**Product**
A hand-held cutter for plastic water and heating pipe.

**Who needs it and why**
- Plumbers and heating fitters make dozens of cuts a day, often with one hand holding the pipe.
- Saws leave burrs that damage fitting seals.

**Must fit**
- PE, PEX, multilayer and thin-wall PVC pipe of 16, 20, 25 and 32 mm outside diameter (ISO 161-1).

**Use**
- One hand cuts. Squeeze of no more than 300 N at the middle of the hand.
- Grip span no more than 100 mm when cutting starts.
- A 20 mm pipe cut in under 3 s.
- Cut square within 2 mm across a 32 mm pipe.
- Opens by itself when the hand relaxes; working against this costs at most 10 N at the handle's end.
- Stays shut in a pouch, with the cutting edge covered.

**Strength and life**
- At a 300 N squeeze, no cutting part or handle above 0.6 of its yield stress.
- 20,000 cuts; worn cutting edges replaceable with ordinary keys and spanners.
- Wet, dusty sites and sweaty hands, -10 to 40 °C.

**Size**
- Shut: within 240 x 55 x 30 mm.
- Mass: no more than 250 g.

**Business**
- 50,000 a year.
- Factory cost no more than €6, for a shelf price near €20.

**Maker**
- A hand-tool firm with machining, presswork, assembly and finishing. Its regular suppliers cover forging, plastics moulding, sintering, casting, wire forming, heat treatment, coating and standard fasteners.

## Design

## What one squeeze has to do

The pouch limits the length to 240 mm. A nose that hooks round a 32 mm pipe takes about 65 mm beyond the pivot, and a grip ending 152 mm behind it gives 216 mm. The middle of the hand then lies 120 mm from the pivot, so 300 N gives 300 x 0.12 = 36 N m.

The pipe should sit close to the pivot, but the pivot's washer and nut need room beside the cradle. I put the cradle's centre at 36.7 mm. As the blade closes, its force acts 31.7 to 36.7 mm from the pivot:

- Blade force: 36 N m / 31.7 mm = 1.14 kN at first touch on 32 mm pipe.
- Pivot load: 1.14 + 0.30 = 1.44 kN.

Whether 0.98 to 1.14 kN starts every pipe in the range needs cutting tests.

## Leverage against hand span

| Layout | At the brief's limits | Result |
|---|---|---|
| One rigid lever | First touch on 32 mm pipe at 54° open; span 143 mm | Chosen: fewest pieces, one squeeze |
| Link that doubles the force | Handle swings 109°; span over 210 mm | Out of reach |
| Ratchet | Smaller span and lighter squeezes | Adds teeth, a pawl and its spring, and needs several squeezes a cut |

The €6 aim and the 3 s cut decide for the rigid lever. The price is hand span: 94 mm on 16 mm pipe, then 106, 122 and 143 mm. Larger pipes must be started with the hand nearer the pivot, or with both hands. That breaks the brief's one-hand cut, so before release a ratchet has to be worked out that starts every size within 100 mm and still cuts 20 mm pipe in 3 s. If its teeth, pawl and spring don't fit the €6, the buyer must choose between cost and span.

## Holding the pipe and parting it

The cradle has a 21.5 mm radius and is 20 mm wide, to hold the pipe square on both sides of the blade. A raised rim keeps that width while the cheeks round the pivot drop to 10.4 mm.

The blade opens 59°, leaving 33 mm between edge and hook tip, 1 mm more than the largest pipe. Its straight edge is about 44 mm long and spans the whole cradle. Locked, it lies 1.5 mm past the seat; squeezed to the stop, 2.4 mm. It still clears the slot's floor by over 1 mm, so it does not blunt itself.

The blade is 1.5 mm thick, in a 1.8 mm slot. Its bevels are 15° a side.

## A blade that can be replaced

Riveting the blade to the lever would save screws but prevent replacement. Instead, the lever's slit head clamps a tang on the blade with two M5 screws 20.5 mm apart. The further screw carries 300 x 95.5 / 20.5 = 1.4 kN. At the nearer hole the tang sees 28.7 N m / 54 mm³ = 530 MPa, about 0.4 of the 1,350 MPa or so at which hardened 420 yields, and so within the brief's 0.6.

The lever needs no bearing of its own, so only the body and blade share the pivot.

The pivot bolt has a 6.9 mm shoulder, 10.7 mm long, through cheeks 10.4 mm wide overall. The locknut therefore tightens against the shoulder without closing the slot. Cheeks 8 mm wide would leave 6.2 mm of metal beside the slot, with the pivot hole's edge at about 0.8 of yield; the 8.6 mm here brings it to about 0.8 x 6.2 / 8.6 = 0.58. With the holes' chamfers taken off, the cheeks bear at 1,440 / (6.9 x 8.0) = 26 MPa. The blade bears at 1,440 / (6.9 x 1.5) = 139 MPa and is greased.

## Stops, spring and lock

Closing ends when the lever's ear meets a rib inside the fixed grip. Opening ends when the tang's sloping shoulder meets the end of the body's slot.

The spring's ends part from 14 to 53 mm. A compression spring with that range would need a guide, so I use a V-shaped torsion spring, captive at both ends. Wound 110°, its 1.7 mm wire and 6.5 turns of 13.5 mm give:

- Torque: 206,000 x 1.7⁴ x 1.92 / (64 x 13.5 x 6.5) = about 590 N mm.
- Force between its ends, 26.4 mm from the coil's centre: about 22 N.
- Force at the lever's end: 22 x 38 / 150 = about 5.6 N, slightly less as the legs flex.

A cast latch would need its own pivot and detent. One wire bail does the work: a squeeze of 1.5° lets it pass the lever's tail, and on release the spring holds it in a notch. The tail reaches 1.4 mm further from the bail's hinge than the inside of the crossbar, so the bail cannot slide off. Its legs are toed in 5° to grip the body when parked.

## What 50,000 a year pays for

Glass-filled nylon would make cheaper handles, but its stiffness is near 6 GPa against 71 GPa for aluminium, and the slot's cheeks must not spread. Machining the hook and hollow grips from solid would not suit a €6 tool. Die casting makes both handles nearly finished.

| Piece | Material | Process | What it asks of the shape |
|---|---|---|---|
| Body | Aluminium A380 | Die cast with one slide; drilled, reamed, sawn; powder coated | Parting in the blade's plane, draft, rounded roots; slot follows an 80 mm saw |
| Lever | Aluminium A380 | Die cast with one slide; drilled, slit, tapped; powder coated | The same, plus bosses for thread length |
| Blade | Stainless 420 | Pierced, blanked, reamed, hardened, ground, lacquered | Flat, rounded corners, bevels that run out freely |
| Pivot bolt | Steel 23MnB4 | Cold headed, thread rolled, hardened, blackened | Stepped round shank |
| Spring | Spring steel | Wire formed, blackened | Generous bends; one end closed after fitting |
| Bail | Stainless spring steel 301 | Wire formed, tumbled | Four bends in one plane, all of one radius |
| Screws, washer, locknut | Steel | Bought | M5 standard sizes |

Both grips are channels with walls of about 3 mm, opened by the slides. The slots are too thin to core, so they are sawn.

## Putting it together

1. Grease the blade and pass its tang through the body's slot.
2. Fit the pivot bolt, washer and locknut; tighten to 4 N m.
3. Put the spring's hook through the lever's ear and bend its end over. Twist the foot into the eye in the body.
4. Press the lever onto the tang and fit both screws with thread lock.
5. Spring the bail into its holes.

## Where the brief is met, and where it is not

The model that follows still has the rigid lever.

| Target | Verdict |
|---|---|
| 16 to 32 mm pipe | Met on size: 33 mm opening, edge passes the seat |
| Squeeze up to 300 N | To be tested; 0.98 to 1.14 kN at the blade |
| Span up to 100 mm | Missed, except on 16 mm pipe (94 mm) |
| 20 mm pipe in 3 s | To be tested; one squeeze |
| Square within 2 mm | To be tested |
| Opens itself, up to 10 N | Met by calculation: about 5 to 6 N locked; still wound by about 17° when open |
| Stays shut, edge covered | Met: 1.4 mm catch, edge inside the slot |
| Below 0.6 of yield | Missed: estimated local peaks are 0.67 in the body and 0.61 in the lever, and about 0.58 at the pivot hole's edge; to be tested |
| 20,000 cuts | To be tested; the spring is estimated at 30,000 strokes |
| Edge replaceable | Met: 4 and 5 mm keys, 8 mm socket spanner |
| Wet sites, -10 to 40 °C | To be tested; coated handles, stainless blade and bail, but the blackened spring, pivot bolt and screws rust easily and must get a zinc-flake coat or become stainless |
| 240 x 55 x 30 mm | Met: 216 x 47 x 25.7 mm |
| 250 g | Met: 208 g |
| €6 | Not costed; prices for pieces and tooling at 50,000 a year have yet to be gathered and summed; served by the single lever, die castings, wire parts and standard fasteners |

The high local stresses stay below yield at 300 N by estimate, but pass the brief's 0.6. Both castings must be thickened at the two places above 0.6 before release; the model still has the thinner sections there. If that widens the cheeks further, the pivot bolt's shoulder must grow by as much, or the locknut would close the slot on the blade. For this and the ratchet together, 250 - 208 = 42 g is free. The spring is also worked hard: with no arbor, the far side of its coil reaches about 1,530 MPa, close to where the wire would take a set. Its wire grade must be fixed and its set measured before release; if it sets, thinner wire lowers the stress, at some cost in opening force. The pivot bolt's end stands 4.2 mm proud of the fixed grip's far face.

design.py (build123d, millimetres) builds the pieces and their assembly, and ends with product, the parts list, where each made piece names the folder of its shop programs. Its other words: bodies: what moves as one, the first standing still; joins: how the copies of a body hold; joints: a tree, each at 0 in the pose drawn; after: joints that move first; holds_by: the pair that keeps a setting, or hand, or load; flexible: thin and springy; stops: copies that meet at the end of a range; springs: their two ends; order: each copy with the way it comes from, and how far; show: about six seconds of the product at work; stands: false if it is held, hung or bolted down; set: formed after fitting; in_place: wound, tied or threaded where it sits; yearly: how many are made in a year; spec: the ratings, loads, sizes and flows of such a product.

FILE: design.py
"""Single-stroke cutter for plastic pipe up to 32 mm, closed and locked."""
from math import acos, atan2, cos, degrees, radians, tan

from build123d import *


# Body, lever, blade and spring have the pivot as origin, y toward the nose and z through the thickness.
# An outline is a list of corners (x, y, radius).
OPEN, SQUEEZE = 59, 1.5  # degrees from locked to the open stop and to the closed stop
BODY_T, LEVER_T = 20, 17  # over the two grips
CHEEK_T, PANEL_T = 10.4, 8  # over the sunken panels of the body, round the pivot, and of the lever
DRAFT, INNER_DRAFT, SLIDE_DRAFT = 1.5, 4, 2.5
EDGE_R, ROOT_R, PANEL_ROOT_R = 0.7, 1, 2.4
TAIL = 151.6  # pivot to the end of the fixed grip
HAND = Vector(-24.5, -120)  # where the fingers press the lever
PIVOT_D, PIVOT_CORE, PIVOT_MOUTH = 7, 6, 7.6  # reamed, as cored, and over the cast chamfers
SPRING_D, BAIL_D = 1.7, 1.5  # the two wires
EAR_HOLE, BAIL_HOLE = 1.9, 1.8  # for them, in the lever's ear and the body's tail
DIMPLE_D = 3.4  # cast mouths of these holes, wide enough to clear the wire's bend

# Blade
BLADE_T, BEVEL = 1.5, 15  # the bevel in degrees a side
EDGE_X, EDGE_FROM, EDGE_TO = -8, 12, 57  # the straight edge, just past the cradle's floor
SHOULDER = 14  # the tang's shoulder, which is the open stop, aims at this y over the pivot
SLOPE = 40  # its slope in degrees, to lie on the arc that the saw leaves
TANG = [(-21, -51, 4), (-9, -51, 4), (-7.5, -18, 10), (6, -7, 10)]  # its end and the heel
BLADE = [(15.5, 8.5, 3), (16.5, 58.5, 12), (0, 58.5, 15), (EDGE_X, EDGE_TO, 1),
         *[(x, SHOULDER + x * tan(radians(SLOPE)), 3) for x in (EDGE_X, -26)],
         (-23.5, -14, 3), *TANG]
SCREWS = [(-15, -24.5), (-15, -45)]
THREAD_D, PITCH, SCREW_L = 5, 0.8, 12  # M5
TANG_HOLE, CLEAR_D = 5.2, 5.5  # for the screws, in the tang and in the lever's near cheek

# Spring: a V, captive at both ends, whose coil swings out of the fixed grip as the jaw opens
COIL, COIL_D = Vector(5.5, -72.5), 13.5  # centre and mean diameter
TURNS, COIL_PITCH, BEND_R = 6, 1.72, 2.6
WIND_UP = 110  # degrees from free to locked; it unwinds as the jaw opens
KNEE, KNEE_R = Vector(-6.5, -50), 20
HOOK, FOOT = Vector(-4.2, -39.5), Vector(8.5, -45)  # its ends, through the lever's ear and the body's lug
TOE, TOE_Z = 4, -3.5  # each end is bent over so far behind its hole, the foot at this level
EYE_D = 3  # lets the foot's bend through with a quarter twist; the ear's long hole guides the coil
HOOK_HOLE = HOOK + ((EAR_HOLE - SPRING_D) / 2, 0)  # the wire bears on the outer side of each hole
EYE = FOOT - ((EYE_D - SPRING_D) / 2, 0)

# Bail
BAIL_AT, BAIL_REACH, BAIL_ANGLE = Vector(3, -143), 32.5, 162
BAIL_W, BAIL_END, BAIL_R = BODY_T + BAIL_D, 4, 2  # width, inturned ends and bends, on the wire's centre
BAIL_PINCH = 5  # degrees that each leg is bent in beyond its seat, to grip the body by friction
BAIL_SWING, BAIL_OFF = [-19, 266.5], 108  # degrees from back to back of the grips, and parked

# Body
BODY_BACK = [(-2, -150, 0), (2, -152, 6), (8.5, -150, 6), (16.5, -96, 250), (15, 20, 0)]
BODY_FRONT = [(5, 20, 0), (10, 53, 0), (14, 57.5, 3.5), (8.5, 64.5, 9), (-5.5, 65, 20),
              (-19.5, 49.5, 28), (-21, 11, 30), (-9, -25, 150), (-1.5, -64, 200), (2, -108, 250)]
BODY_BACK_R = 3
SEAT, SEAT_R = Vector(15, 33.5), 21.5  # cradle for pipe of 16 to 32 mm outside (ISO 161-1)
RIM_R, RIM_TOP, RIM_BLEND = 26, 58, 15  # the raised rim narrows toward the hook's tip
LIP_X, LIP_R = 15.5, 3.5  # lead-in at the cradle's mouth
BODY_PANEL, PANEL_R = [(-30, -9.5, 0), (10.5, -8.5, 2.5), (10.5, 20, 0), (20, 70, 0), (-30, 70, 0)], 2.5
EAR_X = -1  # the edge of the lever's ear, which ends the squeeze flat on a cross rib
RIB_TOP = [Vector(EAR_X, y).rotate(Axis.Z, SQUEEZE) for y in (-36, -31)]
BODY_CHANNEL = [(-45, -150.5, 0), (6, -147.5, 3), (14, -96, 250), (13, -36.5, 1.5), *[(p.X, p.Y, 0.5) for p in RIB_TOP],
                (13, -30.5, 1.5), (12.5, -13.5, 0), (-45, -11, 0)]
BODY_CHANNEL_W, LUG_T, LUG_R = 14.5, 1.5, 0.6  # widths at x = 0
BODY_GUSSET = (-24, 23)  # from this y the walls thicken at this angle, to take the cheeks' load
LUG = [(14, 4.5, 0), (4.5, 3.5, 3)]  # half the lug round the spring's eye

# Lever
LEVER_BACK = [(-27, -13.5, 0), (-26, -51, 100), (-21, -86, 100), (-22.5, -111, 100), (-30.5, -144, 3),
              (-25.5, -148.5, 15), (-19.5, -150.5, 0)]
LEVER_EAR = [(-6, -42.5, 1), (EAR_X, -42.5, 2.5), (EAR_X, -21, 3)]  # takes the spring and meets the stop rib
LEVER_FRONT = [(-9.5, -108, 250), (-10, -62, 20), *LEVER_EAR, (-24, -13.5, 6)]
LEVER_BACK_R, NOTCH_R = 2, 2  # the bail rests in the notch
LEVER_PANEL = [(-23.5, -10, 0), (-22.5, -52, 3), (5, -57.5, 0), (5, -10, 0)]
LEVER_CHANNEL = [(25, -55, 0), (-22, -57, 0), (-18.5, -86, 100), (-20, -111, 100), (-27.5, -143.5, 2),
                 (25, -164, 0)]
LEVER_CHANNEL_W, LEVER_GUSSET = 11.5, (-75, 10)  # width at x = 0; gussets as in the body
BOSS_D, SCREW_CORE = 9, 2.8  # bosses for the threads in the far cheek, and their holes as cored

# Sawn slots, by the path of the saw's centre
SAW_D, ARBOR_D = 80, 32  # slitting saw with a 22 mm bore (DIN 1838), and its arbor's collar and nut
BODY_SLOT, LEVER_SLOT = 1.8, 1.6
JAW_CUT = [Vector(28, 46), Vector(26, 26)]
STOP_SAG = 0.15  # of the sawn arc over the open blade's shoulder
STOP_Y = SHOULDER * cos(radians(SLOPE)) + STOP_SAG - SAW_D / 2
STOP_CUT = [Vector(x, STOP_Y).rotate(Axis.Z, SLOPE - OPEN) for x in (-62, -21)]
TANG_CUT = [Vector(13.5, 30), Vector(17.5, -40)]

# Pivot bolt and standard parts
HEAD_D, HEAD_H, HEAD_R, SOCKET = 9.5, 4.5, 1, 5  # for a 5 mm key (ISO 2936)
SOCKET_DEPTH, SOCKET_POINT, SOCKET_LEAD = 2.5, 0.4, 0.25  # hexagon, cone under it, chamfer
PIT_D, PIT_DEPTH = 2.5, 3.7  # the round pit in the socket's floor
SHANK_D, SHANK_L = PIVOT_D - 0.1, CHEEK_T + 0.3  # the washer seats on this shoulder, clear of the cheeks
NECK_D, THREAD_FROM, BOLT_L = 4.5, SHANK_L + PITCH, 19.4
CAP_D, CAP_H, CAP_R, CAP_SOCKET = 8.5, 5, 0.5, 4  # ISO 4762
WASHER_D, WASHER_BORE, WASHER_T = 10, 5.3, 1  # ISO 7089
NUT_FLATS, NUT_H, COLLAR_D, COLLAR_H = 8, 4.7, 7.5, 6.2  # ISO 10511


def outline(corners):
    with BuildSketch() as sketch:
        with BuildLine():
            FilletPolyline([c[:2] for c in corners], radius=[c[2] for c in corners], close=True)
        make_face()
    return sketch.sketch


def circles(places, d):
    with BuildSketch() as sketch:
        with Locations(places):
            Circle(d / 2)
    return sketch.sketch


def half_handle(back, front, thickness, back_r):
    """A handle above its parting, drafted, with the back rounded for the hand."""
    with BuildLine(Plane.XY.offset(thickness / 2)) as spine:
        FilletPolyline([c[:2] for c in back], radius=[c[2] for c in back[1:-1]])
    with BuildPart() as half:
        extrude(outline(back + front), thickness / 2)
        draft(half.faces().filter_by(Plane.XY, reverse=True), Plane.XY, DRAFT)
        fillet([e for e in half.edges().group_by(Axis.Z)[-1] if spine.line.distance_to(e @ 0.5) < EDGE_R], back_r)
    return half.part


def recess(sketch, floor, angle, root_r=0):
    """What is sunk into a handle from above, down to z = floor."""
    with BuildPart() as hollow:
        extrude(Pos(0, 0, floor) * sketch, BODY_T / 2 + 1 - floor)
        draft(hollow.faces().filter_by(Plane.XY, reverse=True), Plane.XY.offset(floor), -angle)
        if root_r:
            fillet(hollow.edges().group_by(Axis.Z)[0], root_r)
    return hollow.part


def creases(solid):
    """The sharp edges of a solid, but for those on the parting."""
    normals = {}
    for face in solid.faces():
        for edge in face.edges():
            normals.setdefault(edge, []).append(face.normal_at(edge @ 0.5))
    return ShapeList(edge for edge, n in normals.items()
                     if abs((edge @ 0.25).Z) > 0.1 and n[0].get_angle(n[-1]) > 5)


def wedge(corners, width, way, edge_r, gusset=None):
    """A channel or lug of a grip. It widens toward +x (way 1) or -x (way -1); gussets narrow its head end."""
    with BuildPart() as solid:
        extrude(outline(corners), width / 2, both=True)
        draft(solid.faces().filter_by(Plane.XY), Plane.YZ, -way * SLIDE_DRAFT)
        if gusset:
            y, angle = gusset
            for side in (1, -1):
                normal = (-way * tan(radians(SLIDE_DRAFT)), tan(radians(angle)), side)
                split(bisect_by=Plane((0, y, side * width / 2), z_dir=normal), keep=Keep.BOTTOM)
        mouth = solid.faces().sort_by(lambda f: way * f.center().X)[-1]
        fillet(creases(solid.part) - mouth.edges(), edge_r)
    return solid.part


def dimple(at, z, d):
    with BuildPart(Plane(at + (0, 0, z), z_dir=(0, 0, -1))) as cone:
        Cone(d / 2, d / 4, d / 4, align=(Align.CENTER, Align.CENTER, Align.MIN))
    return cone.part


def saw_cut(path, width):
    with BuildPart() as cut:
        with BuildSketch():
            SlotCenterPoint((path[0] + path[1]) / 2, path[1], SAW_D)
        extrude(amount=width / 2, both=True)
    return cut.part


def body_channel():
    lug = [(x, FOOT.Y + y, r) for x, y, r in LUG] + [(x, FOOT.Y - y, r) for x, y, r in reversed(LUG)]
    with BuildPart() as channel:
        add(wedge(BODY_CHANNEL, BODY_CHANNEL_W, -1, ROOT_R, BODY_GUSSET))
        add(wedge(lug, LUG_T, 1, LUG_R), mode=Mode.SUBTRACT)
        fillet(channel.edges(Select.NEW), LUG_R)
    return channel.part


def body_casting():
    with BuildSketch() as cradle:
        with Locations(SEAT):
            Circle(SEAT_R)
        with Locations((LIP_X, 0)):
            Rectangle(SEAT_R, SEAT.Y, align=Align.MIN)
        fillet(cradle.vertices().sort_by_distance(SEAT - (0, SEAT_R))[0], LIP_R)
    with BuildSketch() as rim:
        with Locations(SEAT):
            Circle(RIM_R)
        split(bisect_by=Plane.XZ.offset(-RIM_TOP))
        fillet(rim.vertices().sort_by(Axis.X)[0], RIM_BLEND)
    with BuildSketch() as panel:
        add(outline(BODY_PANEL))
        add(rim.sketch, mode=Mode.SUBTRACT)
        fillet(panel.vertices().sort_by_distance(SEAT - (0, RIM_R))[0], PANEL_R)
    with BuildPart() as body:
        add(half_handle(BODY_BACK, BODY_FRONT, BODY_T, BODY_BACK_R))
        add(recess(cradle.sketch, 0, DRAFT), mode=Mode.SUBTRACT)
        add(recess(panel.sketch, CHEEK_T / 2, INNER_DRAFT, PANEL_ROOT_R), mode=Mode.SUBTRACT)
        fillet(creases(body.part), EDGE_R)
        add(recess(circles([(0, 0)], PIVOT_CORE), 0, INNER_DRAFT), mode=Mode.SUBTRACT)
        add([dimple(Vector(), CHEEK_T / 2, PIVOT_MOUTH), dimple(BAIL_AT, BODY_T / 2, DIMPLE_D)], mode=Mode.SUBTRACT)
        mirror(about=Plane.XY)
        add(body_channel(), mode=Mode.SUBTRACT)
    return body.part


def make_body():
    with BuildPart() as body:
        add(body_casting())
        add([saw_cut(JAW_CUT, BODY_SLOT), saw_cut(STOP_CUT, BODY_SLOT)], mode=Mode.SUBTRACT)
        Hole(PIVOT_D / 2)
        with Locations(BAIL_AT):
            Hole(BAIL_HOLE / 2)
        with Locations(Plane(EYE - (0, 0, BODY_T / 2), z_dir=(0, 0, -1))):
            Hole(EYE_D / 2, BODY_T / 2 + LUG_T)  # through the far wall and the lug
    return body.part


def lever_channel():
    return wedge(LEVER_CHANNEL, LEVER_CHANNEL_W, 1, ROOT_R, LEVER_GUSSET)


def lever_casting():
    notch = circles([BAIL_AT + Vector(BAIL_REACH - BAIL_D / 2 + NOTCH_R, 0).rotate(Axis.Z, BAIL_ANGLE)], 2 * NOTCH_R)
    cores = [recess(circles([at], SCREW_CORE), 0, INNER_DRAFT) for at in SCREWS]
    with BuildPart() as lever:
        add(half_handle(LEVER_BACK, LEVER_FRONT, LEVER_T, LEVER_BACK_R))
        add(recess(outline(LEVER_PANEL), PANEL_T / 2, INNER_DRAFT, PANEL_ROOT_R), mode=Mode.SUBTRACT)
        fillet(creases(lever.part), EDGE_R)
        add([recess(notch, 0, DRAFT), dimple(HOOK_HOLE, PANEL_T / 2, DIMPLE_D)], mode=Mode.SUBTRACT)
        mirror(about=Plane.XY)
        extrude(Pos(0, 0, -PANEL_T / 2) * circles(SCREWS, BOSS_D), (PANEL_T - LEVER_T) / 2, taper=SLIDE_DRAFT)
        fillet(lever.edges(Select.LAST).filter_by(Plane.XY), EDGE_R)
        add([*cores, lever_channel()], mode=Mode.SUBTRACT)
        mirror(cores, about=Plane.XY, mode=Mode.SUBTRACT)
    return lever.part


def make_lever():
    with BuildPart() as lever:
        add(lever_casting())
        add(saw_cut(TANG_CUT, LEVER_SLOT), mode=Mode.SUBTRACT)
        with Locations([(x, y, PANEL_T / 2) for x, y in SCREWS]):
            CounterBoreHole(THREAD_D / 2, CLEAR_D / 2, PANEL_T / 2)
        with Locations(HOOK_HOLE):
            Hole(EAR_HOLE / 2)
    return lever.part


def make_blade():
    with BuildPart() as blade:
        extrude(outline(BLADE), BLADE_T / 2, both=True)
        Hole(PIVOT_D / 2)
        with Locations(SCREWS):
            Hole(TANG_HOLE / 2)
        with BuildSketch(Plane.XZ.offset(-EDGE_FROM)):
            Polygon((EDGE_X, 0), (EDGE_X + BLADE_T / tan(radians(BEVEL)), BLADE_T), (EDGE_X, BLADE_T), align=None)
            mirror(about=Plane.XZ)
        extrude(amount=-EDGE_TO, mode=Mode.SUBTRACT)
    return blade.part


def socket_screw(shank, length, head_d, head_h, head_r, socket):
    """An M5 screw; shank is its profile (r, z) from the thread up to the head."""
    with BuildPart() as screw:
        with BuildSketch(Plane.XZ):
            Polygon((0, -length), (THREAD_D / 2, -length), *shank, (head_d / 2, 0), (head_d / 2, head_h), (0, head_h),
                    align=None)
        revolve()
        fillet(screw.edges().sort_by(Axis.Z)[-1], head_r)
        chamfer(screw.edges().sort_by(Axis.Z)[0], PITCH / 2)
        with BuildSketch(Plane.XY.offset(head_h)):
            RegularPolygon(socket / 2, 6, major_radius=False)
        extrude(amount=-SOCKET_DEPTH, mode=Mode.SUBTRACT)
        with Locations((0, 0, head_h - SOCKET_DEPTH - SOCKET_POINT / 2)):
            Cone(socket / 4, socket / 2 - 0.1, SOCKET_POINT, mode=Mode.SUBTRACT)
        add(dimple(Vector(), head_h, socket + 2 * SOCKET_LEAD), mode=Mode.SUBTRACT)
    return screw.part


def make_pivot_bolt():
    shank = [(THREAD_D / 2, -THREAD_FROM), (NECK_D / 2, -THREAD_FROM), (NECK_D / 2, -SHANK_L),
             (SHANK_D / 2, -SHANK_L), (SHANK_D / 2, 0)]
    with BuildPart() as bolt:
        add(socket_screw(shank, BOLT_L, HEAD_D, HEAD_H, HEAD_R, SOCKET))
        with Locations((0, 0, HEAD_H)):
            Hole(PIT_D / 2, PIT_DEPTH)
    return bolt.part


def make_blade_screw():
    return socket_screw([(THREAD_D / 2, 0)], SCREW_L, CAP_D, CAP_H, CAP_R, CAP_SOCKET)


def make_washer():
    with BuildPart() as washer:
        with BuildSketch():
            Circle(WASHER_D / 2)
        extrude(amount=WASHER_T)
        Hole(WASHER_BORE / 2)
    return washer.part


def make_locknut():
    with BuildPart() as nut:
        with BuildSketch():
            RegularPolygon(NUT_FLATS / 2, 6, major_radius=False)
        extrude(amount=NUT_H)
        with BuildSketch():
            Circle(COLLAR_D / 2)
        extrude(amount=COLLAR_H)
        fillet(nut.edges().sort_by(Axis.Z)[-1], EDGE_R)
        Hole(THREAD_D / 2)
    return nut.part


def bent_wire(path, d):
    with BuildPart() as wire:
        with BuildSketch(Plane(path @ 0, z_dir=path % 0)):
            Circle(d / 2)
        sweep(path=path, is_frenet=True)
    return wire.part


def spring_path():
    """Corners of the leg from the body, the coil's wrap in degrees, and corners of the leg to the lever."""
    def tangent(point, side):
        way = point - COIL
        return way.normalized().rotate(Axis.Z, side * degrees(acos(COIL_D / 2 / way.length))) * COIL_D / 2
    on, off = tangent(FOOT, -1), tangent(KNEE, 1)
    wrap = 360 * TURNS + on.get_angle(off)
    up = Vector(0, 0, COIL_PITCH * wrap / 720)
    foot_toe = FOOT + on.normalized() * TOE
    hook_toe = HOOK + (HOOK - KNEE).normalized() * TOE
    under = Vector(0, 0, TOE_Z)
    return ([foot_toe + under, FOOT + under, FOOT + up, COIL + on + up], wrap,
            [COIL + off - up, KNEE - up, HOOK - up, HOOK + up, hook_toe + up])


def spring_wire(foot, wrap, hook):
    start = hook[0] - COIL
    coil = Helix(COIL_PITCH, COIL_PITCH * wrap / 360, COIL_D / 2)
    with BuildLine() as path:
        FilletPolyline(foot, radius=BEND_R)
        add(Location((COIL.X, COIL.Y, start.Z), degrees(atan2(start.Y, start.X))) * coil)
        FilletPolyline(hook, radius=[KNEE_R] + [BEND_R] * len(hook[2:-1]))
    return bent_wire(path.wire(), SPRING_D)


def make_spring():
    return spring_wire(*spring_path())


def make_bail():
    side = [(0, 0, BAIL_W / 2 - BAIL_END), (0, 0, BAIL_W / 2), (BAIL_REACH, 0, BAIL_W / 2)]
    with BuildLine() as path:
        FilletPolyline(side + [(x, y, -z) for x, y, z in reversed(side)], radius=BAIL_R)
    return bent_wire(path.wire(), BAIL_D)


UPRIGHT = Location((0, 0, TAIL), (90, 0, 0))


def placed(point):
    return list((UPRIGHT * Pos(point)).position)


if __name__ == "__main__":
    blade_screw = make_blade_screw()
    assembly = Compound(children=[
        UPRIGHT * make_body(),  # Body-1
        UPRIGHT * make_blade(),  # Blade-1
        UPRIGHT * make_lever(),  # Lever-1
        UPRIGHT * Location((0, 0, CHEEK_T / 2), 20) * make_pivot_bolt(),  # Pivot bolt-1
        UPRIGHT * Location((0, 0, CHEEK_T / 2 - SHANK_L), (180, 0, 0)) * make_washer(),  # Washer-1
        UPRIGHT * Location((0, 0, CHEEK_T / 2 - SHANK_L - WASHER_T), (180, 0, 0)) * make_locknut(),  # Locknut-1
        *[UPRIGHT * Location((x, y, PANEL_T / 2)) * blade_screw for x, y in SCREWS],  # Blade screw
        UPRIGHT * make_spring(),  # Spring-1
        UPRIGHT * Location(BAIL_AT, BAIL_ANGLE) * make_bail(),  # Bail-1
    ])

product = {
    "name": "Plastic pipe cutter",
    "yearly": 50000,
    "pieces": {
        # The paint is a powder coat on the handles and a non-stick lacquer on the blade
        "Body": {"folder": "body", "material": "aluminium A380", "finish": "#f0d53c paint"},
        "Lever": {"folder": "lever", "material": "aluminium A380", "finish": "#f0d53c paint"},
        "Blade": {"folder": "blade", "material": "stainless steel 420", "finish": "dark grey paint"},
        "Pivot bolt": {"folder": "pivot_bolt", "material": "bolt steel 23MnB4", "finish": "blackened steel"},
        "Spring": {"folder": "spring", "material": "spring steel", "finish": "blackened steel",
                   "flexible": True, "set": True},
        "Bail": {"folder": "bail", "material": "stainless spring steel 301", "finish": "stainless steel"},
        "Blade screw": {"bought": f"ISO4762 M{THREAD_D}x{SCREW_L} with thread lock", "finish": "blackened steel"},
        "Washer": {"bought": f"ISO7089 M{THREAD_D}"},
        "Locknut": {"bought": f"ISO10511 M{THREAD_D}"},
    },
    "bodies": {"frame": ["Body-1", "Pivot bolt-1", "Washer-1", "Locknut-1"],
               "lever": ["Blade-1", "Lever-1", "Blade screw-1", "Blade screw-2"],
               "bail": ["Bail-1"]},
    "joins": [["Blade-1", "Lever-1", "clamp"]],
    "joints": [
        # The bail holds the jaw only when locked; in use the hand shuts it and the spring opens it
        {"name": "jaw", "type": "hinge", "on": "frame", "moves": "lever", "at": placed((0, 0, 0)), "axis": [0, 1, 0],
         "range": [-SQUEEZE, OPEN], "after": {"lock": BAIL_OFF}, "holds_by": ["Bail-1", "Lever-1"]},
        {"name": "lock", "type": "hinge", "on": "frame", "moves": "bail", "at": placed(BAIL_AT), "axis": [0, -1, 0],
         "range": BAIL_SWING, "after": {"jaw": -SQUEEZE}, "holds_by": ["Bail-1", "Body-1"]},
    ],
    "stops": [{"joint": "jaw", "at": -SQUEEZE, "between": ["Lever-1", "Body-1"]},
              {"joint": "jaw", "at": OPEN, "between": ["Blade-1", "Body-1"]},
              {"joint": "lock", "at": BAIL_SWING[0], "between": ["Bail-1", "Lever-1"]},
              {"joint": "lock", "at": BAIL_SWING[1], "between": ["Bail-1", "Body-1"]}],
    "springs": [{"copy": "Spring-1", "from": ["frame", placed(FOOT)], "to": ["lever", placed(HOOK)]}],
    "order": [
        {"put": ["Body-1"]},
        {"put": ["Blade-1"], "path": [[17, 0, 28], [0, 0, 100]]},  # greased in its bore, so that it turns on the bolt
        {"put": ["Pivot bolt-1"], "from": [0, -1, 0], "travel": 27},
        {"put": ["Washer-1"], "from": [0, 1, 0], "travel": 15},
        {"put": ["Locknut-1"], "from": [0, 1, 0], "travel": 15},  # 4 Nm, against the bolt's shoulder
        {"put": ["Lever-1"], "from": [-1, 0, 0], "travel": 45},
        # The hook is set in the lever, and the foot twisted into its eye, before the lever is on the tang
        {"put": ["Spring-1"], "in_place": "threaded"},
        {"put": ["Blade screw-1", "Blade screw-2"], "from": [0, -1, 0], "travel": 25},
        {"put": ["Bail-1"], "in_place": "opened"},
    ],

    "show": [{"move": {"jaw": -SQUEEZE}, "seconds": 0.3}, {"move": {"lock": BAIL_OFF}, "seconds": 0.7},
             {"move": {"jaw": OPEN}, "seconds": 1.2}, {"move": {"jaw": -SQUEEZE}, "seconds": 2.5},
             {"move": {"lock": 0}, "seconds": 0.9}, {"move": {"jaw": 0}, "seconds": 0.4}],
    "stands": False,
    "spec": {"size": [47, 25.7, 216], "grams": 208,
             "loads": [{"on": "Lever-1", "newtons": 300, "way": [1, 0, 0], "at": placed(HAND)}]},
}
